We run a foundry and machine shop, and want a six-axis industrial robot arm for spot welding in our catalogue for car-body plants and line builders.
They will buy it ready to bolt down and plug in; the welding gun and the controller cabinet come separately.

1. It carries a 165 kg gun, with its centre of mass 300 mm ahead of the tool face, out to a reach of 2,643 mm from the first axis to the wrist centre. The tool face is ISO 9409-1-125-6-M10.
2. With that load the three main axes turn at 90°/s or more, the next two at 115°/s and the last at 180°/s.
3. The base turns 180° each way. The wrist bends 110° each way; forearm and tool each roll 300° each way.
4. It returns to a taught spot within 0.5 mm. Positions survive unplugging, and a fitter can find each axis's zero again with simple tools.
5. If power fails, the loaded arm doesn't drop. If the control fails, solid stops end the travel of the first three axes, even at full speed and reach.
6. Two water lines and air, at 8 bar, and welding power of 400 V, 100 A on two phases and earth run from the base to the gun, and follow every motion above. The cell's hoses end in M22x1.5.
7. The controller supplies 200 V three-phase and signals through two size 24 B connectors.
8. It stands on four M20 anchors at 980 x 1,060 mm, within 1,200 x 1,300 mm of floor. A truck with tines of 150 x 60 mm, 950 mm apart between centres, lifts it. It weighs less than 2,000 kg.
9. It works among weld spatter, dust and splashed water, and is greased without dismantling.
10. We will build 1,500 a year. We have no stamping or moulding tools, and can't grind gear teeth.

# The design

**What 165 kg at full reach asks**

1. The worst pose has the lower arm leaning 75° forward. Reach is then 305 + 1,075 × sin 75° + √(250² + 1,275²) = 2,643 mm. The load hangs 2.88 m from the shoulder axis J2: 165 × 9.81 × 2.88 = 4,660 N m. I estimate another 5,250 N m for the arm's own weight, so J2 sees about 9,900 N m.

2. At the elbow J3 the lever is 1.84 m: 2,980 N m, plus an estimated 1,300 for forearm and wrist. At the wrist bend J5 it is 0.54 m: 874 N m, plus about 40 for the housing.

**Relieving the shoulder**

3. One reducer of 4,700 N m can't carry 9,900. A counterweight 0.6 m behind J2 would need about 1,000 kg to help by 6,000 N m, which breaks the mass limit. A spring balancer does it instead. Its rod pulls a 230 mm crank on the lower arm, and its can swings on trunnions 760 mm behind J2.

4. Three nested springs give 53 N/mm together and 15.5 kN with the arm upright. At 75° the rod is drawn out 205 mm: 15.5 + 0.053 × 205 = 26.4 kN, on a lever of 230 mm, gives 6,060 N m. That leaves J2 about 3,850. Leaning 35° forward, or fully back with the forearm held out, J2 is left with more: about 4,450 by estimate. At 75° the coils reach roughly 700 to 800 MPa in shear, so they are hot-coiled from spring steel, peened and preset; their fatigue life is still to be proved.

5. The rod pulls 95 mm outboard of the J2 reducer's output face, which would tilt the arm on that reducer. A side support therefore carries the arm's outer boss on a 50 mm pin in a needle bearing. It is a separate casting, because arm and balancer go in from that side.

**Six drives**

6. Each reducer carries its joint on its own main bearings; J2 and J5 have a further bearing on the opposite side. Cycloidal types suit the small backlash and the shocks.

| Axis | Needs, N m | Rated, N m | Ratio | Motor at the axis's rated speed |
|---|---|---|---|---|
| J1 | only to accelerate | 4,600 | 196 | 3,420 rpm at 105°/s |
| J2 | 4,450 | 4,700 | 197 | 3,450 rpm at 105°/s |
| J3 | 4,300 | 4,700 | 197 | 3,450 rpm at 105°/s |
| J4 | 915 | 1,000 | 167 | 3,610 rpm at 130°/s |
| J5 | 915 | 980 | 167 | 3,630 rpm at 130°/s |
| J6 | none on its axis | 540 | 104 | 3,640 rpm at 210°/s |

All motors may run at 4,000 rpm. The three main ones give 30 N m, or 30 × 197 = 5,900 N m at J2 before losses. The wrist ones give 8 N m, or 8 × 167 = 1,340 at J4 and J5. The axes are rated at or just below their reducers.

7. The wrist motors sit at the elbow, close to the J3 axis. Putting those of J5 and J6 at the wrist would add 2 × 12.9 × 9.81 × 1.2 = 300 N m to J3 and leave it hardly any margin. Three nested shafts run down the forearm instead: tubes of 45 and 30 mm and a bar of 17 mm. Mitre gears take two of them round the bend. Turning J4 therefore also moves J5 and J6, and the controller must make up for it.

8. The 17 mm bar runs at 2,600 rpm and would whirl at about 3,500.

**A full turn with hoses inside**

9. An outside loop would have to follow a 676 mm skirt through a whole turn, 2.1 m of hose lying where trucks and spatter are. The lines rise through the J1 axis instead, in a steel pipe with an acetal liner of 76 mm bore. The J1 motor stands 220 mm off the axis and drives a ring-shaped centre gear round the pipe.

10. Three swivels under the pipe take the turn for water and air. Welding power crosses as three single 35 mm² cores in a loop, which bear the twist. Above, the lines run in clamps along the arm, wind once round the forearm and loop round the wrist in protectors. The cables of the J3 to J6 motors go up inside the lower arm.

11. A fixed J1 stop would cost about 8° at each end. Mine slides 50 mm each way. The turret's dog needs 40 mm of that to reach 180°; about 2° further on, the stop crushes a steel tube that takes 4 kJ. J2 meets polyurethane buffers of 3 kJ, and J3 block pads, each 1° past its range.

**Castings and their walls**

12. Base, turret, side support, lower arm, balancer can and elbow housing are ductile iron. They are large, ribbed and mostly hollow, which suits sand casting at 1,500 a year; welding them would mean many seams and stress relief before machining. The lower arm is a closed box with walls of 8 mm, thickening to 10 towards the shoulder.

13. Forearm, wrist body and tilting housing are A356, heat-treated to T6, because their weight loads every axis behind them. The forearm tube is 156 mm across with a 10 mm wall. About 3,100 N m at its root over a section modulus of 157,000 mm³ gives 20 MPa at rest; starts, stops and fatigue have yet to be calculated.

**Making**

- Castings: 1.5° general draft, 3 mm of stock on machined faces, and cores for the hollows.
- Gears: 16MnCr5, apart from the large centre wheel in tempered 42CrMo4. Teeth are cut to size; the case-hardening gears are then hardened, and only their seats are ground.
- Shafts: 42CrMo4, turned, with ground seats.
- Panels, covers and brackets: laser-cut and, where needed, bent, so they need no stamping tools.
- Clamps, blocks and stops: sawn or milled from bar.
- Bought: motors with brakes and absolute encoders, reducers, bearings, seals, buffers, swivels and connectors.

**Assembly and service**

1. Fit pipe, J1 reducer, centre gear, stop and crush tubes to the base, then lower the turret and fit its fifteen M16 bolts.
2. Add the J2 reducer, lower arm and J2 motor.
3. Close the balancer in a guarded press and hang it in. Add the side support, the J1 motor and the shoulder pin, whose two dowel holes are reamed once the bearing has centred it.
4. Fit the elbow. Build wrist and forearm on the bench, with mitre pairs shimmed, and bolt them on; then add the wrist motors.
5. Lay the cables and close the covers. Lay the hoses while the base is still open below, then set the robot on its floor plate.

Every motor comes off by itself, but J2 to J5 must be held fast first, as the brake goes with the motor. An 8 mm pin through two reamed holes finds each axis's zero.

**Check against the brief**

1. Load and reach: 2,643 mm is met. Torques aren't yet shown to be within ratings: by estimate only 5% is to spare at J2, and 7 to 9% at J3 to J5, so the parts must be weighed and the torques measured. Tool face: met, with six M10 on 125 mm, an 80 mm bore and a 10 mm dowel hole.
2. Speeds: the gearing gives 105, 130 and 210°/s. Under their worst loads, J2 and J3 need about 4,450 × 1.57 = 7 kW even at 90°/s, from 5.5 kW motors, so only in short moves. J4 and J5 need 915 × 2.0 = 1.8 kW at 115°/s, before losses, from 2 kW. The motors' heating over a welding cycle has to be worked out, then tested; any that run too hot must be larger.
3. Travel: met, at ±180° for J1, ±125° for the bend and ±360° for both rolls. Hose life at those ends is to be tested.
4. Repeatability: to be tested. The lower arm's casting alone lets the flange sag about 1.4 mm and sway 2.7 mm under rated load and torque, by estimate. Zero pins and a battery for the encoders: met.
5. Power failure: met; the brakes hold 35 × 197 = 6,900 N m at J2 and J3, against 4,450 at most, and 1,340 at J4 and J5, against 915. Stops: missed at full speed and reach if the brakes stay open. J1 then carries about 5 kJ against 4, and J2 about 3.7 against 3. With brakes, to be tested. At J3 the gun alone brings 0.5 × 165 × 1.84² × 1.83², about 0.9 kJ, and the pads have no energy rating; before any robot is sold they need one that also covers forearm and wrist, a motor that still drives, and what the load adds as it sinks. Before any robot is sold, J1's crush tubes must take more than 5 kJ and J2's buffers more than 3.7, plus what a motor that still drives adds and, at J2, what arm and load add as they sink into the buffer. Their sizes, and the forces that the castings then bear, have to be worked out and tested. The model still has the J1 crush tubes of 4 kJ and the J2 buffers of 3 kJ.
6. Lines to the gun: the M22x1.5 unions are met. Swivels and air filter take 10 bar, and the welding socket 690 V, 135 A. Hoses, their fittings and the gun plug are ordered for 10 bar too, and the plug for 400 V, 100 A; flexing to be tested.
7. Controller supply and connectors: met, by two size 24 B sockets of 500 V, with 40 A contacts for motors of 200 V and 36 A.
8. Floor: met, at 1,080 x 1,160 mm, with four holes for M20 anchors at 980 x 1,060. The fork pockets are 188 x 108 mm inside and 956 apart, which takes the tines. Mass: met; the budget is 1,640 kg, and the pieces add up to nearer 1,750.
9. Greasing: met. Eight nipples and seven outlet plugs are reached from outside, the crank pin's nipple with the arm leaning forward. J1's outlet is drilled through a cast rib to the side of the base opposite the service panel; straight below the reducer, its plug would lie inside the base, behind the front cover. Sealing against spatter and water: to be tested.
10. Volume and tooling: met in the choice of processes; line capacity not costed.

Trade-offs I accept: unground teeth will be noisier, and a crushed J1 tube can only be renewed with the turret lifted off.

design.py (build123d, millimetres) builds the pieces and their assembly, and ends with product, the parts list, where each made piece names the folder of its shop programs. Its other words: bodies: what moves as one, the first standing still; joins: how the copies of a body hold; joints: a tree, each at 0 in the pose drawn; stops: copies that meet at the end of a range; loops: pins that close a linkage; couples: gears, screws, belts and cables; springs: their two ends; order: each copy with the way it comes from, and how far; show: about six seconds of the product at work; stands: false if it is held, hung or bolted down; mounted: what a wall, door or bench holds; yearly: how many are made in a year; spec: the ratings, loads, sizes and flows of such a product; drives: what moves each axis; tools: tool points with their payload; harnesses: wires and cables with their ends, holds and runs, cut to length; tolerances: datums, sizes and fits that matter, by piece. Part 1 of 5:

FILE: design.py
"""Six-axis spot welding robot, 165 kg payload, 2643 mm reach, on its floor plate."""
import functools
import math
from typing import NamedTuple

from build123d import *


X, Y, Z = Vector(1, 0, 0), Vector(0, 1, 0), Vector(0, 0, 1)
UP = (Align.CENTER, Align.CENTER, Align.MIN)

# ---- Axes
SHOULDER_OFFSET, SHOULDER_HEIGHT = 305, 740
ARM_LENGTH, ELBOW_OFFSET, FOREARM_LENGTH, FLANGE_REACH = 1075, 250, 1275, 240
BASE_TURN, ARM_LEAN, WRIST_LEAN = 60, 33, 12
POSE = {"J1": -BASE_TURN, "J2": -ARM_LEAN, "J3": -ARM_LEAN, "J4": 90 - WRIST_LEAN, "J5": 0, "J6": 0}
# J3 counts from the lower arm; with J2 it sweeps over 360 degrees against the horizon.
TRAVEL = {"J1": (-180, 180), "J2": (-60, 75), "J3": (-68, 175), "J4": (-360, 360), "J5": (-125, 125), "J6": (-360, 360)}
J2 = Vector(-SHOULDER_OFFSET, 0, SHOULDER_HEIGHT)  # on the turret
J3 = Z * ARM_LENGTH  # on the lower arm
J4 = Z * ELBOW_OFFSET  # on the elbow housing

# ---- Shop practice
DRAFT, STOCK, LEAD = 1.5, 3, 0.8  # on castings; lead-in chamfer of a bore
DISC_CUTTER = 125
EDGE_BREAK = 0.4  # on the cut edges that a hand meets
DOWEL_D, DOWEL_SEAT = 12, 13.5  # blind on both sides, so that the pin is captive
PULL_DOWEL, PULL_THREADS = (DOWEL_D, 32), {8: (5, 8), 12: (6, 12)}  # ISO 8735: size and depth of the thread that draws a pin
PULL_DOWEL_HOLE = DOWEL_D - 0.03  # an undersize reamer, as nothing covers these pins
DIAMOND_GRIP = 0.02  # on the shank of a diamond pin: p6
CLOCK_PIN, CLOCK_SEAT, MASTER_D = (8, 20), 10, 8  # dowels at the wrist's reducers; the setter's pin that finds each axis's zero
FORK_PIN, FORK_PLUG = (CLOCK_PIN[0], 32), (10, 10)  # the dowel at J5, and the set screw over it
PRESS, DRIVEN_IN, PLAY = 0.01, 0.08, 0.04  # on a shaft's diameter: bearing seats (k5 to m5), turned plugs, pilots
SHIM, WASHER = 0.5, (10.5, 20, 2)  # DIN 988, picked to set a mitre pair's backlash; ISO 7089, 300 HV
GASKET, GASKET_FITTED = 0.5, 0.45
PLUG_THREAD, FITTING_THREAD = 9.728, 13.157  # ISO 7: R1/8 and R1/4
PITCH = {4: 0.7, 5: 0.8, 6: 1, 8: 1.25, 10: 1.5, 12: 1.75, 16: 2, 20: 2.5, 22: 1.5, 33: 2, 56: 2, PLUG_THREAD: 0.907, FITTING_THREAD: 1.337}
TAP_DRILL = {4: 3.3, 5: 4.2, 6: 5, 8: 6.8, 10: 8.5, 12: 10.2, 16: 14, 20: 17.5, 22: 20.5, 33: 31, PLUG_THREAD: 8.6, FITTING_THREAD: 11.5}
CLEARANCE = {4: 4.5, 5: 5.5, 6: 6.6, 8: 9, 10: 11, 12: 13.5, 16: 17.5, 20: 22}
COUNTERBORE = {5: 10, 6: 11, 8: 15, 10: 18, 12: 20, 16: 26, 20: 36}
HEAD = {4: (7, 3), 5: (8.5, 4), 6: (10, 5), 8: (13, 6), 10: (16, 8), 12: (18, 10), 16: (24, 14), 20: (30, 17)}  # ISO 4762: head, key

# ---- Floor plate and base: z from the mounting face, +x to the rear
PLATE_LENGTH, PLATE_WIDTH, PLATE_THICK = 1080, 1160, 32
FORK_WIDTH, FORK_HEIGHT, FORK_WALL, FORK_LENGTH, FORK_AT = 200, 120, 6, 190, (330, 478)
BASE_LENGTH, BASE_WIDTH, BASE_HEIGHT, BASE_CORNER, BASE_WALL = 750, 660, 220, 70, 13
FOOT, FOOT_THICK, FOOT_AT = 170, 34, (330, 290)
COLLAR_R, COLLAR_TOP, WELL_R, WELL_BOTTOM, WELL_FLOOR = 335, 252, 275, 140, 154
PANEL_X, PANEL_Z, PANEL_SIZE, PANEL_THICK, WINDOW = 382, 112, (320, 160), 6, (266, 100)
SOCKET_AT, SOCKET_CUT, SOCKET_DEPTH = (-72, 72), (112, 36), 17  # EN 175301-801 housing, size 24 B
SERVICE_Y, SERVICE_ROW, UNION_AT, WELD_SOCKET_AT, WELD_SOCKET_CUT = 337, -24, (-44, -80, -116), 66, (62, 36)  # the cell's water, air and welding power
BATTERY_CUT, BATTERY_DEPTH = (152, 78), 37
PIPE_D, PIPE_BORE, PIPE_TOP, PIPE_FLANGE = 90, 82, 388, (132, 7)
PIPE_O_RING, PIPE_GROOVE = (86, 2), (-15, -12.3)
LINER_BORE, LINER_LENGTH, LINER_MOUTHS = 76, 264, (6, 2.5)  # radii at its flange and at its foot
SWIVEL_BLOCK, SWIVEL_AT, SWIVEL_TURN, SWIVEL_RIB = (90, 74, 30), Vector(0, 31, 38), -45, 20  # the middle of its top, under the pipe
SWIVEL_PITCH, SWIVEL_ROW, SWIVEL_SIZE = 24, 10, (19, 26, 34)  # across the flats, top of the body and of the spindle
J1_STOP_AT, J1_STOP_SLIDE, J1_DOG = Vector(0, 286, 198), 50, 30  # it gives way, so that J1 gets its full turn
J1_STOP_FOOT, J1_STOP_HEAD, J1_SLOT, GIB_SIZE = (120, 35.6, 31.6), (50, 25.6, 82), (408, 36, 32), (400, 30, 12)
CRUSH_TUBE = (90, 30, 3)  # length, side, wall: it folds at about 65 kN, and takes 4 kJ

# ---- Turret and side support: z from the mounting face, -x forward
J1_SEAT, J1_MOTOR = 195, Vector(0, 220, 435)
SKIRT_R, SKIRT_BOTTOM, DRUM_R, DECK, DECK_BOSS = 338, 258, 300, 378, 390
J2_SEAT, SHROUD_R, WALL_IN, WALL_OUT = 110, 298, 88, 128
SUPPORT_IN, SUPPORT_PARTING, SUPPORT_OUT, GUARD_SEAT = -258, -289, -305, -291
BUFFER_R, BUFFER_Y, BUFFER_SIZE, DOG_SIZE, DOG_TOP = 224, 70, (80, 100), (68, 70), 104
LUG_ANGLES, LUG_FACE, LUG_TOP = (105, 270), 90, 30  # the dog meets a buffer 1 degree past J2's range
LUG_THICK, LUG_HEEL, LUG_THREAD = 72, 100, 30  # the shroud stands before a lug, so it is drilled, tapped and gauged from its back
SUPPORT_OUTLINE = [(-410, 845, 100), (-410, 640, 100), (-262, 560, 90), (-205, 490, 90), (-205, 345, 12), (283, 345, 12), (286, 505, 40), (385, 605, 50),
                   (535, 690, 70), (535, 815, 70), (375, 832, 25), (371, 972, 14), (233, 972, 14), (226, 845, 20)]
FAR_WALL_OUTLINE = [(-110, 350, 10), (268, 350, 10), (290, 505, 40), (385, 605, 50), (535, 690, 70), (535, 815, 70), (372, 945, 40), (40, 922, 600), (-110, 935, 10)]
KIDNEY = [(-240, 790, 28), (-140, 778, 36), (-176, 672, 70), (-215, 605, 28), (-285, 655, 28), (-228, 705, 60)]
GUARD_THICK, GUARD_FRONT, GUARD_Z, GUARD_DEPTH = 4, 404, (372, 545), 170
REAR_BRACKET_THICK, REAR_BRACKET_BEND, REAR_BRACKET_TOP, REAR_BRACKET_X, REAR_BRACKET_SHELF = 12, 21, 1160, (585, 645), 158

# ---- Balancer: x from the trunnion, to the rear
ANCHOR, CRANK, BALANCER_Y = 760, 230, -85
TRUNNION = J2 + X * ANCHOR
CAN_R, CAN_BORE_R, CAN_FRONT, CAN_FLOOR, CAN_NOSE, CAN_REAR, CAN_SIDE = 156, 147, -416, -400, -434, 62, 170
CAP_R, CAP_THICK, CAP_RIM, CAP_END = 160, 2, 44, 112
GUIDE_CORE = 36  # the rod guide as cast
ROD_D, ROD_THREAD, ROD_END, EYE_LENGTH, EYE_WIDTH, PISTON_AT, PISTON_THICK = 40, 33, (37, 50), 88, 40, 56, 20
ROD_PIN, ROD_PIN_AT, ROD_KEY = (8, 50), 26, 14  # from the eye's face; hexagon socket
NUT_SUNK, NUT_RECESS = 8, 76  # in the piston, so that the rod ends 6 short of the cap while the eye rests on the nose
EYE_BORE, CRANK_SHANK, EYE_SEAT, CRANK_FLOOR = 40, 50, BALANCER_Y + EYE_WIDTH / 2, -33  # the crank pin's two diameters, and their floors in the lower arm
SPRINGS = {"outer": (23, 286, 6.75), "middle": (19, 230, 8.5), "inner": (16, 182, 10.75)}  # wire, outside, active coils; hot-coiled, with ground ends
SPRING_FREE, SPRING_GUIDE_R = 750, 73  # together 53 N/mm: 15.5 kN with the arm upright, 26.5 kN at full reach
EYE = J2 + Vector(CRANK * math.cos(math.radians(ARM_LEAN)), 0, -CRANK * math.sin(math.radians(ARM_LEAN)))
SPAN = (TRUNNION - EYE).length
DRAWN_OUT = SPAN - (ANCHOR - CRANK)
ROD_LENGTH = ANCHOR - CRANK - EYE_LENGTH + PISTON_AT - 10  # between its shoulders
SPRING_FITTED = PISTON_AT - DRAWN_OUT - CAN_FLOOR

# ---- Lower arm: z from J2 to J3, +x to the rear
ARM_FACE, ARM_PARTING, ARM_WALL = -250, -200, 8
ARM_ROWS = [(-48, -160, 168, -4), (60, -200, 150, -4), (168, -235, 94, -4), (276, -236, 60, -24), (384, -233, 46, -62), (492, -231, 44, -98), (600, -230, 49, -124), (708, -228, 61, -137),
            (816, -225, 88, -146), (924, -214, 140, -166), (1032, -196, 188, -170)]  # z, front, rear, far side
HOLLOW_ROWS = list(zip(ARM_ROWS[2:], (10, 10, 10, 9.5, 8.5, ARM_WALL, ARM_WALL, ARM_WALL)))  # the wall thickens towards the hub
BOLT_WELL_R, HUB_FLOOR, END_WALL, CABLE_WAY = 150, -24, (158, 170), (-5, -185, 84, 76, 30)  # the harness's hole in the end wall
STRUT_ANGLE, STRUT_WEB, STRUT_FLANGE = 120, 11, (72, 16)  # from the outer boss to the box, between two groups of bolts
HUB_R, HUB_BACK, DISC_R, DISC_FACE, DISC_RECESS_R, DISC_FLOOR = 255, -14, 200, -254, 160, -228
COVER_AT, COVER_SIZE, COVER_THICK, ARM_WINDOW = Vector(-85, -252, 510), (236, 360), 3, (130, 240)
J3_LUG_ANGLES, J3_LUG_FACE, J3_LUG_Y, PAD_SIZE = (219, 326), 92, (-159, -131), (76, 27, 60)  # the lug meets a pad 1 degree past J3's range
STOP_SWEEP_R, STOP_SWEEP_Y = 286, -161  # the recess in which the J3 stop swings
ARM_PADS, RIM_R, RIM_HOLES, RIM_NOTCHES = [(-178, 882), (-138, 798), (-147, 742), (83, 890)], 176, (310, 325, 340), (20, 65, 110, 155)
CABLE_EXIT, ARM_CLIPS = Vector(-80, ARM_FACE, 815), [Vector(-70, -172, 430), Vector(-61, -168, 590)]
CLIP_RIB = (76, 26, 9)  # each clip sits on a rib, slim enough to freeze with the wall

# ---- Elbow housing: from J3, -x forward
J3_SEAT, GEARBOX_REAR, GEARBOX_FRONT, GEARBOX_SIDES, GEARBOX_TOP = -90, 182, 340, (-128, 142), 350
WRIST_MOTORS = {"J4": (72, -96), "J5": (60, 25), "J6": (-65, 0)}  # y and z from the forearm's axis
GEAR_PLANES = {"J6": (210, 16), "J5": (234, 16), "J4": (272, 20)}  # from J3, face width
SIDE_COVER_AT, SIDE_COVER_SIZE, SIDE_WINDOW = Vector(-254, GEARBOX_SIDES[0] - 2, 262), (132, 146), (64, 70)
STOP_R, STOP_ANGLE, STOP_SIZE, STOP_DOWEL = 223, 146, (90, 80, 68), Vector(0, -12, 0)
STOP_MASTER = Vector(0, -33, STOP_SIZE[2])
VALVE_MOUNT_AT, VALVE_MOUNT = Vector(-GEARBOX_FRONT, -30, 58), (60, 40, 55)
TOP_BRACKET_AT, TOP_BRACKET_SIZE, TOP_BRACKET_THICK = Vector(-296, -50, GEARBOX_TOP), (56, 124, 112), 6

# ---- Forearm: z forward from J3
TUBE_R, TUBE_WALL, ROOT_R, ROOT_THICK, ROOT_PILOT, BELL_R, J4_SEAT = 78, 10, 100, 18, 148, 135, 900
JUNCTION_AT, JUNCTION_SEAT, BANDS_AT, BAND_SIZE = 535, 104, (394, 730), (24, 2)
ROOT_O_RING, ROOT_BEARING_AT, BULKHEAD, J4_SEAL = (154, 2.5), 339, (842, 858), (45, 62, 8)

# ---- Wrist: from its centre, +x forward, z along J5
NECK_HALF, NECK_FLANGE_R, NECK_FLANGE_THICK, HEAD_R, HEAD_BOTTOM, J5_SEAT = (47, 70), 128, 18, 98, -46, 72
EAR_R, EAR_TOP, CASE_R, CASE_TOP, CASE_BOTTOM, BRIDGE_BACK, BRIDGE_HALF, TILT_FACE, GEAR_PLATE_THICK = 112, 170, 106, -49, -132, 113, 68, 151, 4
CARTRIDGE_D, CARTRIDGE_FLANGE, STUB_TUBE, STUB_END, SLEEVE_AT, SLEEVE_SIZE = 72, (104, 10), (21, 44), 313, 225, (23, 52)
CROSS_PILOT, CROSS_SEAL, FORK_BEARING_AT = 54, (80, 95, 5), -64.5
SIDE_SHAFT_DROP, SIDE_COLLAR, SPUR_AT = 94, (67, 101), 125
HOSE_RING_R, HOSE_RING_WIDTH, POST_LENGTH = (104, 135), 44, 74
DRESS_FLAT, DRESS_JAW, DRESS_FLARE, DRESS_STAND = 129, (80, 70, 30), (10, 3), (80, 40, 74)  # the clamps on the hose ring; length and rise of a groove's flare
NECK_RECESS, NECK_COVER_THICK = (-190, 0, 62, 52, 10), 2
FLANGE_D, FLANGE_CIRCLE, FLANGE_BORE = 160, 125, 80  # ISO 9409-1-125-6-M10

# ---- Gears and shafts
J1_TEETH = {"input": (2.5, 30), "wheel": (2.5, 146), "pinion": (2, 66), "crank": (2, 51)}  # module, teeth
RV_TEETH = {"input": (1.5, 18), "crank": (1.5, 84)}
WRIST_MODULE, WRIST_TEETH = 2, {"J4": (50, 70), "J5": (27, 38), "J6": (27, 38), "side": (29, 65)}
PINS = {"J1": 52, "J2": 42, "J3": 42}  # in the ring of each RV reducer
CYCLOID = {"J4": 119, "J5": 119, "J6": 33}
WHEEL_SEAT = 106  # of the centre wheel on its pinion
BACKLASH = 0.1
SHAFTS = {"J4": (45, 52, 34), "J5": (30, 34, 19), "J6": (17, 18, 0)}  # outside, teeth of its spline, bore
SPLINE_MODULE, SPLINE_PLAY = 0.8, 0.03  # involute splines, centred on their flanks
SPLINE_STATIONS = (7, 17, 32)  # from a socket's mouth: the ends of the shaft's pilot, of the neck for the hob, and of the teeth
GRIP = {"J4": 0.045, "J5": 0.036, "J6": 0.024}  # interference of a gear's seat
RING_ROOM, END_GAP = 3, 0.5  # a shaft stands out of its hub for a ring, or ends short in it under a washer
RING_ENDS = {"J4": 5.5, "J5": 4.5, "J6": RING_ROOM}  # the thicker shafts keep more metal beyond the groove
END_WASHER, END_CAP, MITRE_PIN, SLEEVE_PIN, SLEEVE_SEAT = (23, 4), (33.5, 3), (4, 8), (4, 22), 17


class Key(NamedTuple):
    """DIN 6885-3, form A."""
    width: float
    height: float
    length: float
    in_shaft: float
    in_hub: float


KEY_GRIP = 0.02  # of a keyseat, P9
KEYS = {**dict.fromkeys(("J4", "J5"), Key(6, 4, 14, 2.5, 1.6)), "J6": Key(5, 3, 12, 1.9, 1.2)}


class Mitre(NamedTuple):
    module: float
    teeth: int
    face: float
    front: float  # hub faces, from the apex
    back: float
    hub: float


J5_MITRE, J6_MITRE = Mitre(3, 22, 10, 35, 62, 40), Mitre(3, 16, 10, 19, 35, 26)


class Reducer(NamedTuple):
    """z = 0 is the case's seat, and the output faces +z."""
    flange: float
    thick: float
    pilot: float
    pilot_length: float
    nose: float
    output: float
    height: float


REDUCERS = {"J1": Reducer(520, 60, 450, 25, 460, 440, 110), **dict.fromkeys(("J2", "J3"), Reducer(360, 65, 310, 25, 312, 280, 100)),
            "J4": Reducer(262, 65, 210, 10, 0, 205, 68), "J5": Reducer(216, 60, 170, 8, 0, 168, 63), "J6": Reducer(184, 56, 140, 10, 0, 136, 59)}
MOTOR_BEHIND = 120  # from an RV reducer's seat to its motor's
J1_FACE, J2_FACE, J3_FACE = J1_SEAT + REDUCERS["J1"].height, J2_SEAT - REDUCERS["J2"].height, J3_SEAT - REDUCERS["J3"].height
NECK_BACK = J4_SEAT + REDUCERS["J4"].height - FOREARM_LENGTH
J5_FACE, J6_SEAT = J5_SEAT + REDUCERS["J5"].height, TILT_FACE + GEAR_PLATE_THICK
FLANGE_THICK = FLANGE_REACH - J6_SEAT - REDUCERS["J6"].height


class Motor(NamedTuple):
    """z = 0 is the flange's face, and the shaft points to +z."""
    size: float
    flange: float
    stator: float
    brake: float
    coder: float
    rotor: float
    shaft: float
    shaft_length: float
    socket: float
    key: tuple  # width, height over the shaft, depth in the hub; DIN 6885


MAIN_MOTOR = Motor(174, 18, 205, 55, 48, 104, 32, 42, 40, (10, 3, 3.3))
WRIST_MOTOR = Motor(120, 14, 160, 45, 40, 70, 22, 35, 26, (6, 2.5, 2.8))
MOTOR_PILOT, RUN_OUT = 110, 5  # RUN_OUT: a groove for the slotting tool, at the end of a blind keyway or spline
# Groove, thickness, lug, width, gap: DIN 471 on shafts, DIN 472 in bores
CIRCLIPS = {17: (16.2, 1, 3.8, 2.3, 3), 30: (28.6, 1.5, 5, 3.5, 4), 45: (42.5, 1.75, 6.7, 4.7, 6), 50: (47, 2, 6.9, 5.1, 6.3)}
BORE_CIRCLIPS = {40: (42.5, 1.75, 5.8, 3.9, 8), 55: (58, 2, 6.8, 5, 10), 62: (65, 2, 7.3, 5.5, 10), 75: (78, 2.5, 7.8, 6.6, 11)}
SNAP_RINGS = {30: (29.2, 1.5, 2.3), 45: (44, 1.5, 2.3)}  # type WR, without lugs: groove, thickness, width
BEARINGS = {"6820": (100, 125, 13), "6210": (50, 90, 20), "6009": (45, 75, 16), "16006": (30, 55, 9), "6203": (17, 40, 12), "6903": (17, 30, 7), "6803": (17, 26, 5),
            "6908": (40, 62, 12), "6006": (30, 55, 13), "6206": (30, 62, 16), "7203": (17, 40, 12), "6816": (80, 100, 10)}
SUNK = {"16006": 6, "6203": 4.5}  # below a gear's face, behind a circlip
STUB_START = J5_MITRE.front + BEARINGS["6903"][2] + SHIM  # from the apex: where the shaft of a J5 mitre gear ends
J5_MITRE_SEAT, MITRE_PIN_AT, J6_TIP = STUB_START + 3.5, J5_MITRE.back - 8, J6_MITRE.front + END_GAP

# ---- Dress pack
LINES = {"Water supply": (-31, 20), "Water return": (-9, 20), "Air": (10, 14), "Welding power": (31, 24)}  # place in a clamp, diameter
BUNDLES = {"base": 29, "motors": 20, "shoulder": 14, "arm": 22, "conduit": 48, "welding": 24}  # P-clip sizes
GUN_END, GUN_STUD, CLAMP_PLATE = 48, 8, (128, 60, 3)  # where the lines leave their plug, and its studs; the plates over the lower arm's clamps
HOSES, PORT_PITCH = list(LINES)[:3], 32  # room for a spanner
FILTER_AXIS, FILTER_PORT, BOWL_THREAD = Vector(-14, 0, 88), Vector(52, 26, 0), (-34, -20)
CLAMP_SIZE, CLAMP_SQUEEZE, RISER_HEIGHT, MANIFOLD_HEIGHT, FITTING_LENGTH, FITTING_DEPTH = (120, 30, 16), 0.5, 50, 40, 8, 13


# ================================================================ Places and bolt patterns

def across(way):
    """The two axes square to a way, in the order x, y, z."""
    return [axis for axis in (X, Y, Z) if abs(axis.dot(way)) < 0.5]


def seat(at, way, x=None):
    return Plane(Vector(at), x or across(way)[0], way).location


def spin(angle):
    return Rot(0, 0, angle)


def polar(r, angle):
    return r * math.cos(math.radians(angle)), r * math.sin(math.radians(angle))


def spots(at, way, offsets):
    u, v = across(way)
    return [Vector(at) + u * a + v * b for a, b in offsets]


def circle(d, count, first=0):
    return [polar(d / 2, first + 360 * k / count) for k in range(count)]


def corners(a, b):
    return [(a, b), (-a, b), (-a, -b), (a, -b)]


def point(frame, at):
    return (frame * Pos(Vector(at))).position


def heading(frame, way):
    return point(frame, way) - frame.position


class Bolts(NamedTuple):
    """Cap screws through one piece into another: points on the joint face, and the way to the heads."""
    points: list
    way: Vector
    size: int
    length: float
    grip: float
    washer: float = 0

    def at(self, *frames):
        return self._replace(points=[point(f, p) for f in frames for p in self.points], way=heading(frames[0], self.way))

    def places(self, *frames):
        return [f * seat(p + self.way * (self.grip + self.washer), self.way) for f in frames for p in self.points]

    @property
    def depth(self):
        return math.ceil(self.length - self.grip - self.washer + 1.5 * PITCH[self.size])

    @property
    def threads(self):
        return [thread(self.size, p, p - self.way * self.depth) for p in self.points]


def bolts(offsets, size, length, grip, at=(0, 0, 0), way=Z, washer=0):
    return Bolts(spots(at, way, offsets), way, size, length, grip, washer)


def thread(size, start, end, male=False):
    return {"male": male, "d": size, "pitch": PITCH[size], "from": list(start), "to": list(end)}


# Where the units sit, each in the frame of the casting that carries it
PANEL_SEATS = {"rear": seat((PANEL_X, 0, PANEL_Z), X), "front": seat((-PANEL_X, 0, PANEL_Z), -X, -Y), "service": seat((0, SERVICE_Y, PANEL_Z), Y, -X)}
SOCKET_SEATS = [Pos(x, 0, PANEL_THICK) for x in SOCKET_AT]
UNION_SEATS, WELD_SOCKET_SEAT = [Pos(x, SERVICE_ROW, PANEL_THICK) for x in UNION_AT], Pos(WELD_SOCKET_AT, SERVICE_ROW, PANEL_THICK)
CAP_SEAT = seat(X * (CAP_END - CAP_THICK), -X)
FORK_SEATS = [Pos(x, y) * spin(90) for x, y in corners(*FORK_AT)]  # a tine goes through two of them, beside the base
GIB_SEAT = Pos(J1_STOP_AT + (0, J1_STOP_HEAD[1] - J1_STOP_FOOT[1] / 2 + 1.2 + GIB_SIZE[1] / 2, J1_SLOT[2]))
CRUSH_SEATS = [Pos(J1_STOP_AT) * spin(a) * Pos(J1_STOP_FOOT[0] / 2 + J1_STOP_SLIDE, 0) for a in (0, 180)]
CASE_SEATS = {"J1": seat(Z * J1_SEAT, Z), "J2": seat(J2 + Y * J2_SEAT, -Y), "J3": seat(Y * J3_SEAT, -Y),
              "J4": seat(Z * J4_SEAT, Z), "J5": seat(Z * J5_SEAT, Z), "J6": seat(X * J6_SEAT, X, Z)}
CARRIER_SEATS = {"J1": CASE_SEATS["J1"], "J2": seat(Y * J2_SEAT, -Y), "J3": seat(J3 + Y * J3_SEAT, -Y) * spin(-30),
                 "J4": seat(X * (J4_SEAT - FOREARM_LENGTH), X, Z), "J5": CASE_SEATS["J5"], "J6": Pos(Z * -REDUCERS["J6"].height)}
MOTOR_SEATS = {"J1": seat(J1_MOTOR, -Z), "J2": seat(J2 + Y * (J2_SEAT + MOTOR_BEHIND), -Y, -Z), "J3": seat(Y * (J3_SEAT + MOTOR_BEHIND), -Y, -X),
               **{j: seat(J4 + Vector(-GEARBOX_REAR, *at), -X, Z if j == "J6" else Y) for j, at in WRIST_MOTORS.items()}}
PIN_SEATS = {"shoulder": seat(J2 + Y * SUPPORT_OUT, -Y), "near": seat(TRUNNION + Y * SUPPORT_OUT, -Y), "far": seat(TRUNNION + Y * (2 * BALANCER_Y - SUPPORT_OUT), Y)}
LUGS = [(seat(J2, -Y) * spin(a), side) for a, side in zip(LUG_ANGLES, (-1, 1))]  # x is radial, and the lug lies on that side
J3_LUGS = [(seat(J3, -Y) * spin(a), side) for a, side in zip(J3_LUG_ANGLES, (1, -1))]
BUFFER_SEATS = [frame * seat((BUFFER_R, side * LUG_FACE, -BUFFER_Y), Y * -side) for frame, side in LUGS]
J3_LUG_SEATS = [frame * seat((STOP_R + 1, side * J3_LUG_FACE, -sum(J3_LUG_Y) / 2), Y * -side) for frame, side in J3_LUGS]
PAD_SEATS = [seat((side * STOP_SIZE[0] / 2, 1, STOP_SIZE[2] - PAD_SIZE[1] / 2), X * side, Y) for side in (1, -1)]  # on the J3 stop
STOP_SEAT = seat(Y * J3_SEAT, -Y) * spin(STOP_ANGLE - 90) * Pos(0, STOP_R)
GUARD_PLACE = seat(Y * (GUARD_SEAT - GUARD_THICK), Y, -X)
REAR_BRACKET_SEAT = seat(Y * SUPPORT_OUT, -Y, Z)
FILTER_SEAT = seat((338, SUPPORT_OUT, 770), -Y)
COVER_SEAT = seat(COVER_AT, -Y)
RISER_SEATS = [Pos(0, y, COVER_THICK) for y in (-150, 146)]  # on the arm cover
TOP_BRACKET_SEAT, VALVE_MOUNT_SEAT = seat(TOP_BRACKET_AT, Z, -X), seat(VALVE_MOUNT_AT, -X, Y)
SIDE_COVER_SEAT = seat(SIDE_COVER_AT, -Y)
FOREARM_SEAT = seat(J4, -X, Z)
CARTRIDGE_SEAT = seat(X * NECK_BACK, X)
GEAR_PLATE_SEAT = seat(X * TILT_FACE, X, Z)
WRIST_COVER_SEAT = seat(Z * CASE_BOTTOM, -Z)
RING_SEATS = [seat(X * (NECK_BACK + NECK_FLANGE_THICK), X, up) for up in (Z, -Z)]
MANIFOLD_SEAT = seat((JUNCTION_SEAT, 0, JUNCTION_AT), X)
CLAMP_SEATS = {"rear": seat((REAR_BRACKET_TOP + REAR_BRACKET_BEND + REAR_BRACKET_THICK, -sum(REAR_BRACKET_X) / 2, 94), X, -Z),  # on the rear bracket
               "upper": Pos(1035, -303, REAR_BRACKET_THICK) * spin(72),  # on the rear bracket
               "lower": seat((-112, SUPPORT_OUT, 568), -Y, Z),  # on the side support
               "top": Pos(-6, 0, TOP_BRACKET_SIZE[2]) * spin(-90),  # on the top bracket
               "deck": seat((258, 6, DECK_BOSS), Z, -Y), "wall": seat((290, WALL_OUT + 4, 680), Y)}  # on the turret
# A P-clip's seat is at its screw; the bundle runs along y, on the -x side.
CLIP_SEATS = {"base": seat((215, 24, WELL_BOTTOM - 12), -Z, Y), "deck": seat((-70, -152, DECK_BOSS), Z) * spin(-58), "motors": seat((215, 172, DECK_BOSS), Z, X),
              "shoulder": seat((-30, 316, 385), Y, -Z), "arm low": seat(ARM_CLIPS[0], -Y), "arm high": seat(ARM_CLIPS[1], -Y),
              "elbow side": SIDE_COVER_SEAT * Pos(-44, -20, GASKET_FITTED + COVER_THICK), "elbow top": seat((-212, 30, GEARBOX_TOP), Z),
              "junction": Pos(12, 0, MANIFOLD_HEIGHT) * spin(180), "cores": seat((-92, 172, WELL_BOTTOM - 12), -Z) * spin(25)}
ON_POSTS = ("base", "deck", "elbow side", "cores")
DRESS_SEAT = seat((DRESS_FLAT, 0, HOSE_RING_WIDTH / 2), X)  # on a half of the hose ring
SWIVEL_BLOCK_SEAT = spin(SWIVEL_TURN) * Pos(SWIVEL_AT)
SWIVEL_SEATS = [Pos(SWIVEL_PITCH * k, SWIVEL_ROW - SWIVEL_AT.Y) for k in (-1, 0, 1)]  # on the swivel block
FEED_SEATS = [seat((p.position.X, SWIVEL_BLOCK[1] / 2, 11 - SWIVEL_BLOCK[2]), Y) for p in SWIVEL_SEATS]
TOOL_SOCKET_SEAT = seat((TOP_BRACKET_SIZE[0] / 2 + 1, -30, 70), X)  # on the top bracket

CASE_BOLTS = {"J1": bolts(circle(488, 24), 12, 80, 60), **dict.fromkeys(("J2", "J3"), bolts(circle(336, 24), 12, 85, 65)),
              "J4": bolts(circle(238, 16, 11.25), 10, 75, 54), "J5": bolts(circle(196, 12, 15), 8, 70, 52),
              "J6": bolts([polar(82, a) for a in range(-135, 136, 30)], 8, 70, 46)}
GROUPS = (60, 180, 300)
# Angles of the turret's bolts, by what stands over them, and the depth of their counterbores
J1_BOLTS = {"deck": ((18, *(180 + 22.5 * k for k in range(9))), 22), "far side": ((52,), 22), "pedestal": ((66, 114), 70), "shoulder": ((126, 152), 8)}
J1_BOLT_R, J1_BOLT_ANGLES = 204, [a for angles, _ in J1_BOLTS.values() for a in angles]
UNDER_SHOULDER = dict(zip(J1_BOLTS["shoulder"][0], ([Vector(-150, 200)], [X * 25, Vector(0, -100, 2), Vector(-60, -100, 100)])))  # the ways by which these two come in from the side
OUTPUT_BOLTS = {"J1": [bolts([polar(J1_BOLT_R, a) for a in J1_BOLT_ANGLES], 16, 90, 67, Z * REDUCERS["J1"].height)],
                **{j: [bolts([polar(97, g + a) for g in GROUPS for a in (-10, 10)], 16, long, grip, Z * REDUCERS[j].height),
                       bolts([polar(126, g + 13 * (k - 2.5)) for g in GROUPS for k in range(6)], 10, long - 5, grip, Z * REDUCERS[j].height)]
                   for j, long, grip in (("J2", 50, 28), ("J3", 50, 28))},
                "J4": [bolts(circle(180, 12, 15), 10, 35, NECK_FLANGE_THICK, Z * REDUCERS["J4"].height, washer=WASHER[2])],
                "J5": [bolts(circle(130, 12, 15), 10, 40, 23, Z * REDUCERS["J5"].height, washer=WASHER[2])],
                "J6": [bolts(circle(100, 12, 15), 8, 30, 17, Z * REDUCERS["J6"].height)]}
MOTOR_BOLTS = {MAIN_MOTOR: bolts(circle(200, 4, 45), 12, 35, MAIN_MOTOR.flange, way=-Z), WRIST_MOTOR: bolts(circle(145, 4, 45), 8, 25, WRIST_MOTOR.flange, way=-Z)}
DRAW_BOLTS = {MAIN_MOTOR: bolts([(0, 0)], 8, 70, 51, Z * MAIN_MOTOR.shaft_length), WRIST_MOTOR: bolts([(0, 0)], 6, 20, 9, Z * WRIST_MOTOR.shaft_length)}
FOOT_BOLTS = bolts(corners(385, 298) + corners(338, 345), 20, 55, 31)
FORK_BOLTS = bolts(corners(60, 60), 12, 25, FORK_WALL)
PANEL_SCREWS = bolts(corners(146, 66) + [(0, 66), (0, -66)], 6, 16, PANEL_THICK)
SOCKET_SCREWS = bolts(corners(65, 16), 4, 8, 4)
WELD_SOCKET_SCREWS = bolts(corners(40, 16), 5, 10, 4)
GIB_BOLTS = bolts([(x, 4) for x in (-180, -100, -33, 33, 100, 180)], 10, 30, GIB_SIZE[2])
CRUSH_SCREW = bolts([(CRUSH_TUBE[0] - 10, 0)], 6, 40, CRUSH_TUBE[1])
BATTERY_SCREWS = bolts(corners(84, 26), 5, 10, 4)
EARTH_SCREW = bolts([(0, -36)], 6, 8, 1.7, way=-Z)  # over a ring lug and a lock washer
PIPE_SCREWS = bolts(circle(112, 4, 45), 6, 16, PIPE_FLANGE[1])
WHEEL_SCREWS = bolts(circle(128, 8), 8, 25, 13)
SUPPORT_BOLTS = bolts([(-125, 418), *((x, 455) for x in (-125, -42, 42, 125)), (125, 418)], 16, 50, 28, Y * SUPPORT_IN, Y)
SUPPORT_DOWELS = spots(Y * SUPPORT_IN, Y, [(-80, 422), (80, 422)])
BLANKING_SCREWS = bolts([(-107, 686), (-125, 640), (-90, 408)], 8, 12, 0, Y * SUPPORT_OUT, -Y)
PIN_SCREWS = {"shoulder": bolts(circle(124, 6), 10, 30, 10), "trunnion": bolts(circle(96, 4, 45), 8, 20, 6)}
SHOULDER_DOWELS, PIN_FLANGE_THICK = spots((0, 0, 0), Z, circle(116, 2, 90)), 14
BUFFER_STUD = bolts([(0, 0)], 16, 24, 0)
PAD_BOLTS = bolts([(-29, 0), (29, 0)], 6, 16, 6)
STOP_BOLTS = bolts([(x, 17) for x in (-26, 0, 26)], 12, 70, 48)  # sunk, to pass the arm
GUARD_SCREWS = bolts([(275, 388), (226, 388), (360, 523)], 6, 12, GUARD_THICK, Z * GUARD_THICK, -Z)
REAR_BRACKET_SCREWS = bolts([(948, -352), (918, -352)], 10, 30, REAR_BRACKET_THICK)
FILTER_SCREWS = bolts([(-14, 50), (14, 50)], 6, 12, 3)
COVER_SCREWS = bolts([(x, y) for x in (-105, 105) for y in (-60, 112)], 10, 20, COVER_THICK)
CAP_SCREWS = [bolts([(0, 0)], 5, 10, CAP_THICK).at(Rot(a, 0, 0) * Pos(53, 0, CAP_R - CAP_THICK)) for a in (0, 90, 180, 270)]
SIDE_COVER_SCREWS = bolts(corners(56, 63) + [(56, 0), (0, 63), (0, -63)], 6, 12, GASKET_FITTED + COVER_THICK)
TOOL_SOCKET_SCREWS = bolts([(0, -20), (0, 20)], 5, 10, 4)
ROOT_BOLTS = bolts(circle(180, 12, 15), 10, 35, ROOT_THICK, Z * GEARBOX_FRONT, washer=WASHER[2])
CARTRIDGE_SCREWS = bolts(circle(88, 4, 45), 5, 16, 4.5, way=-Z)
END_SCREW = bolts([(0, 0)], 6, 16, END_GAP + END_WASHER[1])
END_CAP_SCREW = bolts([(0, 0)], 6, 20, STUB_START - J5_MITRE.front + END_CAP[1], Z * (STUB_START - J5_SEAT), -Z)  # on the J5 reducer
CROSS_SCREWS = bolts(circle(66, 6, 30), 5, 25, 15, Z * HEAD_BOTTOM, -Z)
VALVE_MOUNT_SCREWS = bolts([(-17, 0), (17, 0)], 8, 60, 46)
TOP_BRACKET_SCREWS = bolts([(-6, -30), (-6, 30)], 8, 16, TOP_BRACKET_THICK)
GEAR_PLATE_SCREWS = bolts([(-120, -36), (-120, 36)], 6, 16, GEAR_PLATE_THICK)
WRIST_COVER_SCREWS = bolts(circle(194, 10, 18), 6, 16, GASKET_FITTED + COVER_THICK)
RING_SCREWS = bolts([polar(117, a) for a in (-60, 60)], 8, 50, 34)
POST_SCREW = bolts([(0, 0)], 6, 90, POST_LENGTH + 2)
CLAMP_SCREWS = bolts([(-52, 0), (52, 0)], 6, 40, 2 * CLAMP_SIZE[2])
RISER_SCREWS = CLAMP_SCREWS.at(Pos(Z * -COVER_THICK))._replace(length=100, grip=CLAMP_PLATE[2] + 2 * CLAMP_SIZE[2] + RISER_HEIGHT + COVER_THICK)
DECK_SCREWS = CLAMP_SCREWS._replace(length=90, grip=2 * CLAMP_SIZE[2] + RISER_HEIGHT)
MANIFOLD_SCREWS = CLAMP_SCREWS._replace(length=50, grip=MANIFOLD_HEIGHT)
SWIVEL_SCREWS = bolts([(x, (SWIVEL_BLOCK[1] - SWIVEL_RIB) / 2) for x in (-38, 38)], 6, 45, SWIVEL_BLOCK[2], way=-Z)
PLUG_CLAMP_SCREWS = bolts([(-32, 0), (32, 0)], 8, 80, 2 * (DRESS_JAW[2] + CLAMP_SQUEEZE))
DRESS_SCREWS = PLUG_CLAMP_SCREWS._replace(length=150, grip=2 * DRESS_JAW[2] + DRESS_STAND[2])
CLIP_SCREW = bolts([(0, 0)], 6, 12, 2)
NIPPLES = {"J1": seat((-130, -60, DECK_BOSS), Z), "J2": seat(J2 + Vector(0, 186, 128), Y), "J3": seat((128, 12, 0), Y), "gearbox": seat((-280, GEARBOX_SIDES[1] - 2, 285), Y),
           "J4": seat((BELL_R, 0, J4_SEAT - 22), X), "J5": seat(Z * (EAR_TOP + 8), Z), "J6": seat((0, -CASE_R + 2, -88), -Y)}
OUTLETS = {"J1": seat((32, -321, 162), -Y), "J2": seat(J2 + Vector(0, 183, -128), Y), "J3": seat((0, 10, -128), Y), "gearbox": seat((-280, GEARBOX_SIDES[1], 150), Y),
           "J4": seat((-BELL_R, 0, J4_SEAT - 22), -X), "J5": seat((0, -HEAD_R, -15), -Y), "J6": seat((134, -92, 0), -Y)}  # opened while greasing
# A diamond pin, relieved towards the pilot, clocks each wrist link on its reducer's output, and the J6 reducer's case on its seat; in the reducers' frames
CLOCKS = {j: Vector(0, y, REDUCERS[j].height) for j, y in (("J4", 90), ("J5", 74), ("J6", 58))}
J6_CASE_CLOCK = Vector(82, 0, 0)
# With an axis at zero, a pin goes through a reamed hole of each of its two links. Places in the link after it, or at J4 and J6 in the reducer
MASTER = {"J1": Vector(329, 0, 0), "J2": Vector(-BUFFER_R, 0, 0), "J3": point(STOP_SEAT, STOP_MASTER),
          "J4": Vector(polar(119, 22.5)), "J5": Vector(-98, 0, 0), "J6": Vector(-74, 0, 0)}
CRANK_PIN_SEAT, CRANK_PIN_TOP = seat((CRANK, CRANK_FLOOR, 0), -Y), 112
CRANK_SCREWS, CRANK_NIPPLE = bolts([(0, -10.5), (0, 10.5)], 10, 130, CRANK_PIN_TOP), Vector(12, 0, CRANK_PIN_TOP)


# ================================================================ Features

CUTS = []  # the machined features of the piece in hand, for its programs


def outline(points):
    """A face through corners (x, y), or (x, y, radius) where they are rounded."""
    face = Face(Wire.make_polygon([p[:2] for p in points]))
    for x, y, *radius in points:
        if radius and radius[0]:
            face = face.fillet_2d(radius[0], [face.vertices().sort_by_distance((x, y, 0))[0]])
    return face if face.normal_at().Z > 0 else -face


def oblong(x, y, w, h, r):
    return outline([(x + a, y + b, r) for a, b in corners(w / 2, h / 2)])


def disc(x, y, r):
    return Pos(x, y) * Face(Wire.make_circle(r))


def slab(shape, way, start, end, edge=0, draft=DRAFT):
    """An outline across Y or Z, drawn from start to end with draft; edge rounds the far rim."""
    plane = Plane.XZ.offset(-start) if way == Y else Plane.XY.offset(start)
    face, out = plane * (outline(shape) if isinstance(shape, list) else shape), way * (end - start)
    face = face if face.normal_at().dot(out) > 0 else -face
    solid = Solid.extrude_taper(face, out, draft) if draft else Solid.extrude(face, out)
    return solid.fillet(edge, solid.faces().sort_by(Axis((0, 0, 0), out))[-1].edges()) if edge else solid


def round_body(profile, at=(0, 0, 0), way=Z):
    """A solid of revolution through corners (radius, height)."""
    return seat(at, way) * Solid.revolve(Plane.XZ * outline(profile), 360, Axis.Z)


def ridged(body, way, start, end):
    """Trims the ends of a round body to low roofs, so that it draws along y."""
    plan = [(way * end_at + way.cross(Y) * side) for end_at, side in ((start, -400), (end, -400), (end, 400), (start, 400))]
    return body & slab([(p.X, p.Z) for p in plan], Y, 0, 180).fuse(slab([(p.X, p.Z) for p in plan], Y, 0, -180))


def tube_profile(bore, d, start, end):
    return [(bore / 2, start), (d / 2, start), (d / 2, end), (bore / 2, end)]


def turned(profile):
    CUTS.append(dict(kind="turn", profile=profile))
    revolve(Plane.XZ * outline(profile), Axis.Z)


def cut_round(points, way, profile):
    tool = round_body(profile)
    add([seat(p, way) * tool for p in points], mode=Mode.SUBTRACT)


def faced(at, way, w, h, stock=STOCK + 1):
    """A flat, open to the face mill."""
    CUTS.append(dict(kind="face", at=Vector(at), way=way, w=w, h=h, depth=stock))
    extrude(seat(at, way) * Face.make_rect(w, h), stock, dir=way, mode=Mode.SUBTRACT)


def ledge(at, way, w, h, depth=10):
    """A flat beside a tall wall, which only the disc cutter reaches."""
    CUTS.append(dict(kind="ledge", at=Vector(at), way=way, w=w, h=h, depth=depth))
    extrude(seat(at, way) * oblong(0, 0, w, h, DISC_CUTTER / 2), depth, dir=way, mode=Mode.SUBTRACT)


def pocket(at, way, w, h, depth, r=11):
    """A pocket with round corners; at is the middle of its floor."""
    CUTS.append(dict(kind="pocket", at=Vector(at), way=way, w=w, h=h, depth=depth, r=r))
    extrude(seat(at, way) * oblong(0, 0, w, h, r), depth, dir=way, mode=Mode.SUBTRACT)


def bored(at, way, d, depth, cored=0, lead=LEAD):
    """A round seat; at is its mouth, and cored the opening that is there before."""
    CUTS.append(dict(kind="bore", at=Vector(at), way=way, d=d, depth=depth, cored=cored, lead=lead))
    cut_round([at], way, [(0, 0), *([(d / 2 + lead, 0)] if lead else []), (d / 2, -lead), (d / 2, -depth), (0, -depth)])


def with_play(d):
    """A large pilot, as finished."""
    return d - round(0.0004 * d + PLAY, 2)


def tight(d):
    """The middle of an N7 bore, for a drawn cup or a plain bearing."""
    return round(d - 0.0002 * d - 0.012, 2)


def snug(d):
    """The middle of an M6 bore, for a ball bearing's outer ring."""
    return d - 0.01


def groove_width(clip):
    return clip[1] + (0.1 if clip[1] < 2 else 0.15)


def groove_profile(clip, r, at, way):
    """A circlip's groove in a turned face, from the bearing's side on."""
    far = at + way * groove_width(clip)
    return [(r, at), (clip[0] / 2, at), (clip[0] / 2, far), (r, far)]


def clip_groove(at, way, bore):
    """For a circlip in a bore; at is the bearing's side."""
    d, width = BORE_CIRCLIPS[bore][0], groove_width(BORE_CIRCLIPS[bore])
    CUTS.append(dict(kind="groove", at=at, way=way, d=d, width=width))
    cut_round([at], way, tube_profile(0, d, 0, width))


def flank(place, way, length, height):
    """An upright flat, which the side of an end mill cuts; place is its middle."""
    out = heading(place, Z)
    floor = Plane(place.position + out * 12 - way * (height / 2), out, way) * oblong(0, 0, 24, length + 22, 11)
    CUTS.append(dict(kind="flank", at=place.position, way=way, floor=floor, height=height))
    extrude(floor, height + 6, dir=way, mode=Mode.SUBTRACT)


def o_ring_groove(bore, cord, way, at=(0, 0, 0)):
    """In a face; it squeezes the cord by a fifth."""
    around, depth = bore + 2.7 * cord, 0.8 * cord
    CUTS.append(dict(kind="channel", at=Vector(at), way=way, d=bore, around=around, depth=depth))
    cut_round([at], way, tube_profile(bore, around, -depth, 0))


def spigot(at, way, d, around, depth):
    """A pilot that is left standing, with its shoulder; at is its end."""
    CUTS.append(dict(kind="spigot", at=Vector(at), way=way, d=d, around=around, depth=depth, lead=LEAD))
    cut_round([at], way, [(d / 2 - LEAD, 0), (around / 2, 0), (around / 2, -depth), (d / 2, -depth), (d / 2, -LEAD)])


def back_faced(at, way, d, around, width=10):
    """The far side of a flange, from around in to d."""
    CUTS.append(dict(kind="back", at=Vector(at), way=way, d=d, around=around, depth=width))
    cut_round([at], way, tube_profile(d, around + 4, -width, 0))


def drilled(points, way, d, depth, flat=False, above=0, tip=140):
    CUTS.append(dict(kind="drill", points=points, way=way, d=d, depth=depth, flat=flat, above=above))
    cut_round(points, way, [(0, above), (d / 2, above), (d / 2, -depth), (0, -depth - (0 if flat else d / 2 * math.tan(math.radians(90 - tip / 2))))])


def sized_hole(kind, points, way, d, depth, drill, deeper):
    flat = drill > 25
    CUTS.append(dict(kind="drill", points=points, way=way, d=drill, depth=depth + deeper, flat=flat, above=0))
    CUTS.append(dict(kind=kind, points=points, way=way, d=d, depth=depth, above=0))
    floor = -depth - deeper
    cut_round(points, way, [(0, 0), (d / 2, 0), (d / 2, -depth), (drill / 2, -depth), (drill / 2, floor), (0, floor - (0 if flat else drill / 2 * math.tan(math.radians(20))))])


def tapped(points, way, size, depth, deeper=0):
    sized_hole("tap", points, way, size, depth, TAP_DRILL[size], deeper or math.ceil(2 * PITCH[size]))


def reamed(points, way, d, depth):
    sized_hole("ream", points, way, d, depth, round(d - 0.3, 1), 2)


def threaded(screws):
    tapped(screws.points, screws.way, screws.size, screws.depth)


def cleared(screws, sunk=0, beyond=1):
    """Clearance holes, from the heads' side; sunk is the depth of their counterbores."""
    heads = [p + screws.way * screws.grip for p in screws.points]
    if sunk:
        drilled(heads, screws.way, WASHER[1] + 2 if screws.washer else COUNTERBORE[screws.size], 0, flat=True, above=sunk)
    drilled(heads, screws.way, CLEARANCE[screws.size], screws.grip + beyond)


def back_spot_faced(screws, sunk):
    """Clearance holes and seats under an overhang, both cut from the threads' side."""
    d, hole, heads = COUNTERBORE[screws.size], CLEARANCE[screws.size], [p + screws.way * screws.grip for p in screws.points]
    drilled(screws.points, -screws.way, hole, screws.grip + sunk + 1, flat=True)
    CUTS.append(dict(kind="back_spot", points=heads, way=-screws.way, d=d, hole=hole, depth=sunk, flat=True))
    cut_round(heads, screws.way, tube_profile(0, d, 0, sunk))


def spot_faced(places, d, stock=STOCK + 3):
    drilled([p.position for p in places], heading(places[0], Z), d, 0, flat=True, above=stock)


def grease_port(place, depth):
    spot_faced([place], 18)
    tapped([place.position], heading(place, Z), 6, 8, depth - 8)


def grease_outlet(place, wall):
    tapped([place.position], heading(place, Z), PLUG_THREAD, 10, wall - 7)


def tooth_half(module, teeth, r, backlash=BACKLASH):
    """Half the angle that an involute tooth takes at radius r."""
    base = module * teeth / 2 * math.cos(math.radians(20))
    involute = lambda a: math.tan(a) - a
    return math.degrees((math.pi / 2 - backlash / module) / teeth + involute(math.radians(20)) - involute(math.acos(min(base / r, 1))))

def toothed(module, teeth, start, end, backlash=BACKLASH):
    """Cuts spur teeth, one of them on +x, into a blank."""
    CUTS.append(dict(kind="hob", module=module, teeth=teeth, start=start, end=end, backlash=backlash))
    pitch = module * teeth / 2
    root, tip = pitch - 1.25 * module, pitch + 1.1 * module
    foot = max(root, pitch * math.cos(math.radians(20)))
    flanks = [[Vector(polar(r, side * (180 / teeth - tooth_half(module, teeth, r, backlash)))) for r in (root, foot, (foot + tip) / 2, tip)] for side in (1, -1)]
    edges = [Edge.make_three_point_arc(*f[1:]) for f in flanks] + [Edge.make_line(*f[:2]) for f in flanks if foot > root]
    edges += [Edge.make_line(flanks[0][0], flanks[1][0]), *(Edge.make_line(f[3], X * (tip + module)) for f in flanks)]
    gap = Solid.extrude(Pos(0, 0, start) * Face(Wire(edges)), Z * (end - start))
    add([spin(360 * (k + 0.5) / teeth) * gap for k in range(teeth)], mode=Mode.SUBTRACT)


def seat_bore(shaft):
    return round(SHAFTS[shaft][0] + PRESS - GRIP[shaft], 3)


def shaft_tip(shaft, tip, way, ring=False):
    """From the end that takes a gear inward: a lead-in, and the groove of a ring that keeps the gear on."""
    d = SHAFTS[shaft][0]
    r = (d + PRESS) / 2
    return [(r - 0.5, tip), (r, tip + way * 0.5), *groove_profile((CIRCLIPS | SNAP_RINGS)[d], r, tip + way * RING_ENDS[shaft], -way)[::-1] * ring]


def key_place(shaft, start, way):
    """The middle of a keyseat's floor, on +x; start is where the gear's seat begins."""
    key = KEYS[shaft]
    return seat((SHAFTS[shaft][0] / 2 - key.in_shaft, 0, start + way * (key.length / 2 + 1.5)), X, Z)


def keyseat(shaft, start, way):
    key, place = KEYS[shaft], key_place(shaft, start, way)
    with BuildSketch(place) as floor:
        SlotOverall(key.length, key.width - KEY_GRIP)
    CUTS.append(dict(kind="keyseat", at=place.position, way=X, floor=floor.sketch.face(), depth=key.in_shaft))
    extrude(floor.sketch, key.height, dir=X, mode=Mode.SUBTRACT)


def keyway(d, width, depth, start, end):
    CUTS.append(dict(kind="keyway", d=d, w=width, to=d / 2 + depth, start=start, end=end))
    extrude(Pos((d / 2 + depth) / 2, 0, start) * Face.make_rect(d / 2 + depth, width), end - start, mode=Mode.SUBTRACT)


def motor_keyway(motor):
    keyway(motor.shaft, motor.key[0], motor.key[2], 8, motor.shaft_length + 3 - RUN_OUT)


def hub_keyway(shaft, start, end):
    keyway(SHAFTS[shaft][0], KEYS[shaft].width, KEYS[shaft].in_hub, start, end)


def socket_profile(shaft, mouth, way):
    """The pilot's bore and the spline's, from the mouth inward."""
    (d, teeth, _), (_, start, end) = SHAFTS[shaft], SPLINE_STATIONS
    crest = round(SPLINE_MODULE * teeth / 2 - 0.6, 1)
    return [(r, mouth + way * z) for r, z in ((d / 2 + 1, 0), (d / 2, 1), (d / 2, start), (crest, start), (crest, end + 1))]


def splined_socket(shaft, mouth, way):
    teeth, (start, end) = SHAFTS[shaft][1], sorted(z for _, z in socket_profile(shaft, mouth, way)[-2:])
    radii = [SPLINE_MODULE * (teeth / 2 + rise) for rise in (-0.8, 0.2, 1.2)]
    a, b = ([Vector(polar(r, side * tooth_half(SPLINE_MODULE, teeth, r, 0))) for r in radii] for side in (-1, 1))
    CUTS.append(dict(kind="spline", teeth=teeth, space=[*a, *b[::-1]], start=start, end=end))
    space = Face(Wire([Edge.make_three_point_arc(*a), Edge.make_line(a[2], b[2]), Edge.make_three_point_arc(*b), Edge.make_line(a[0], b[0])]))
    add([spin(360 * k / teeth) * Solid.extrude(Pos(0, 0, start) * space, Z * (end - start)) for k in range(teeth)], mode=Mode.SUBTRACT)


def blank(shape, thick):
    """Sheet as it is cut, before bending."""
    CUTS.append(dict(kind="blank", shape=shape, thick=thick))
    extrude(shape, thick)


def pierced(shape, *patterns):
    return shape.cut(*(disc(p.X, p.Y, CLEARANCE[b.size] / 2) for b in patterns for p in b.points)).face()


def bent_up(x, span, thick, radius, height, lip=0):
    """A flange that rises from the blank's edge at x; a lip folds back over the blank."""
    CUTS.append(dict(kind="bend", x=x, span=span, radius=radius, height=height, lip=lip))
    out = radius + thick
    top = [(x + out, height, out), (x - lip, height), (x - lip, height - thick), (x + radius, height - thick, radius)] if lip else [(x + out, height), (x + radius, height)]
    add(slab([(x - 1, 0), (x + out, 0, out), *top, (x + radius, thick, radius), (x - 1, thick)], Y, *span, draft=0))


# ================================================================ Castings

def base_plan(inset):
    a, b, c = BASE_LENGTH / 2 - inset, BASE_WIDTH / 2 - inset, BASE_CORNER - inset / 2
    half = [(a, c - b), (a, b - c), (a - c, b), (c - a, b)]
    return [(x * side, y * side, 30 - inset) for side in (1, -1) for x, y in half]


@functools.cache
def base_casting():
    posts = [CLIP_SEATS[name].position for name in ("base", "cores")]
    with BuildPart() as room:
        add(slab(base_plan(BASE_WALL), Z, 0, BASE_HEIGHT - BASE_WALL, 8))
        add(round_body([(0, WELL_BOTTOM), (238, WELL_BOTTOM, 14), (WELL_R - 3, WELL_BOTTOM + 26, 14), (WELL_R, BASE_HEIGHT), (0, BASE_HEIGHT)]), mode=Mode.SUBTRACT)
        add(slab(disc(0, 0, 70), Z, WELL_BOTTOM + 2, WELL_BOTTOM - 12, 5), mode=Mode.SUBTRACT)
        add([slab(disc(post.X, post.Y, 16), Z, WELL_BOTTOM + 2, post.Z - STOCK) for post in posts], mode=Mode.SUBTRACT)
        add(SWIVEL_BLOCK_SEAT * slab(oblong(0, SWIVEL_SCREWS.points[0].Y + 1, SWIVEL_BLOCK[0] + 10, SWIVEL_RIB + 2, 8), Z, WELL_BOTTOM + 2 - SWIVEL_AT.Z, -STOCK), mode=Mode.SUBTRACT)
        add(slab(oblong(0, J1_STOP_AT.Y + 14, J1_SLOT[0] + 28, 84, 10), Z, BASE_HEIGHT, J1_STOP_AT.Z - 14, 6), mode=Mode.SUBTRACT)
        outlet = OUTLETS["J1"].position  # a rib leads it from the well to the outside, between two bolts of the reducer
        add(slab(oblong(outlet.X, -285, 26, 100, 8), Z, BASE_HEIGHT, outlet.Z - 14, 4), mode=Mode.SUBTRACT)
    with BuildPart() as base:
        add(slab(base_plan(0), Z, 0, BASE_HEIGHT, 14))
        add(slab(oblong(0, 0, 2 * (PANEL_X + 8), PANEL_SIZE[0] + 24, 16), Z, 0, PANEL_Z + 90, 6))  # pads for the panels
        add(slab(oblong(0, SERVICE_Y - 22, PANEL_SIZE[0] + 24, 60, 16), Z, 0, PANEL_Z + 90, 6))
        add([slab(oblong(x, y, FOOT, FOOT, 28), Z, 0, FOOT_THICK, 5) for x, y in corners(*FOOT_AT)])
        add([slab(oblong(x, y, FOOT, FOOT, 28), Z, 0, -STOCK) for x, y in corners(*FOOT_AT)])
        add(round_body([(0, 200), (COLLAR_R - 14, 200), (COLLAR_R - 16, COLLAR_TOP, 6), (0, COLLAR_TOP)]))
        add(slab(disc(MASTER["J1"].X - 3, 0, 16), Z, BASE_HEIGHT - 2, COLLAR_TOP - 7))
        add(room.part, mode=Mode.SUBTRACT)
        add(slab(base_plan(BASE_WALL), Z, 0, -2 * STOCK), mode=Mode.SUBTRACT)
        for place in PANEL_SEATS.values():
            add([place * slab(oblong(0, 0, *size, 16), Z, start, 20, draft=0) for size, start in (((PANEL_SIZE[0] + 40, 260), 0), (WINDOW, -30))], mode=Mode.SUBTRACT)
        r = REDUCERS["J1"].pilot / 2 - STOCK
        add(round_body([(0, WELL_FLOOR + STOCK), (r - 2, WELL_FLOOR + STOCK, 6), (r, J1_SEAT + STOCK), (264, J1_SEAT + STOCK), (265, BASE_HEIGHT + 1),
                        (COLLAR_R - 30, BASE_HEIGHT + 1, 6), (COLLAR_R - 28, COLLAR_TOP + 1), (0, COLLAR_TOP + 1)]), mode=Mode.SUBTRACT)
        bed = GIB_SEAT.position.Z + STOCK  # of the J1 stop
        add(slab(oblong(0, J1_STOP_AT.Y + 4, J1_SLOT[0] + 44, 67, 10), Z, BASE_HEIGHT - 14, bed + 1) - slab(disc(0, 0, 266), Z, COLLAR_TOP, 200))
        add(slab(oblong(0, J1_STOP_AT.Y + 4, J1_SLOT[0] + 80, 90, 10), Z, COLLAR_TOP + 1, bed), mode=Mode.SUBTRACT)
    return base.part


def make_base():
    unit = REDUCERS["J1"]
    with BuildPart() as base:
        add(base_casting())
        for x, y in corners(*FOOT_AT):
            faced((x, y, 0), -Z, FOOT + 14, FOOT + 4, 6)
        for name in ("base", "cores"):
            spot_faced([CLIP_SEATS[name]], 36)
            threaded(POST_SCREW.at(CLIP_SEATS[name]))
        faced(point(SWIVEL_BLOCK_SEAT, Y * SWIVEL_SCREWS.points[0].Y), -Z, SWIVEL_BLOCK[0], SWIVEL_BLOCK[0])
        threaded(SWIVEL_SCREWS.at(SWIVEL_BLOCK_SEAT))
        bored(Z * (J1_SEAT + STOCK + 1), Z, unit.flange + 4, STOCK + 1, cored=430, lead=0)
        bored(Z * J1_SEAT, Z, unit.pilot, unit.pilot_length + 2, cored=436)
        bored(Z * (WELL_FLOOR + STOCK + 1), Z, PIPE_FLANGE[0] + 6, STOCK + 1, lead=0)
        bored(Z * WELL_FLOOR, Z, PIPE_D, 28)
        threaded(CASE_BOLTS["J1"].at(CASE_SEATS["J1"]))
        threaded(PIPE_SCREWS.at(Pos(Z * WELL_FLOOR)))
        cleared(FOOT_BOLTS, 5)
        pocket(J1_STOP_AT + (0, 4, J1_SLOT[2]), Z, J1_SLOT[0] + 50, 76, STOCK + 1)
        pocket(J1_STOP_AT, Z, *J1_SLOT)
        threaded(GIB_BOLTS.at(GIB_SEAT))
        threaded(CRUSH_SCREW.at(*CRUSH_SEATS))
        reamed([MASTER["J1"] + Z * (COLLAR_TOP - 7)], Z, MASTER_D, 16)
        spot_faced([OUTLETS["J1"]], 18)
        grease_outlet(OUTLETS["J1"], 102)
        for place in PANEL_SEATS.values():
            threaded(PANEL_SCREWS.at(place))
    return base.part
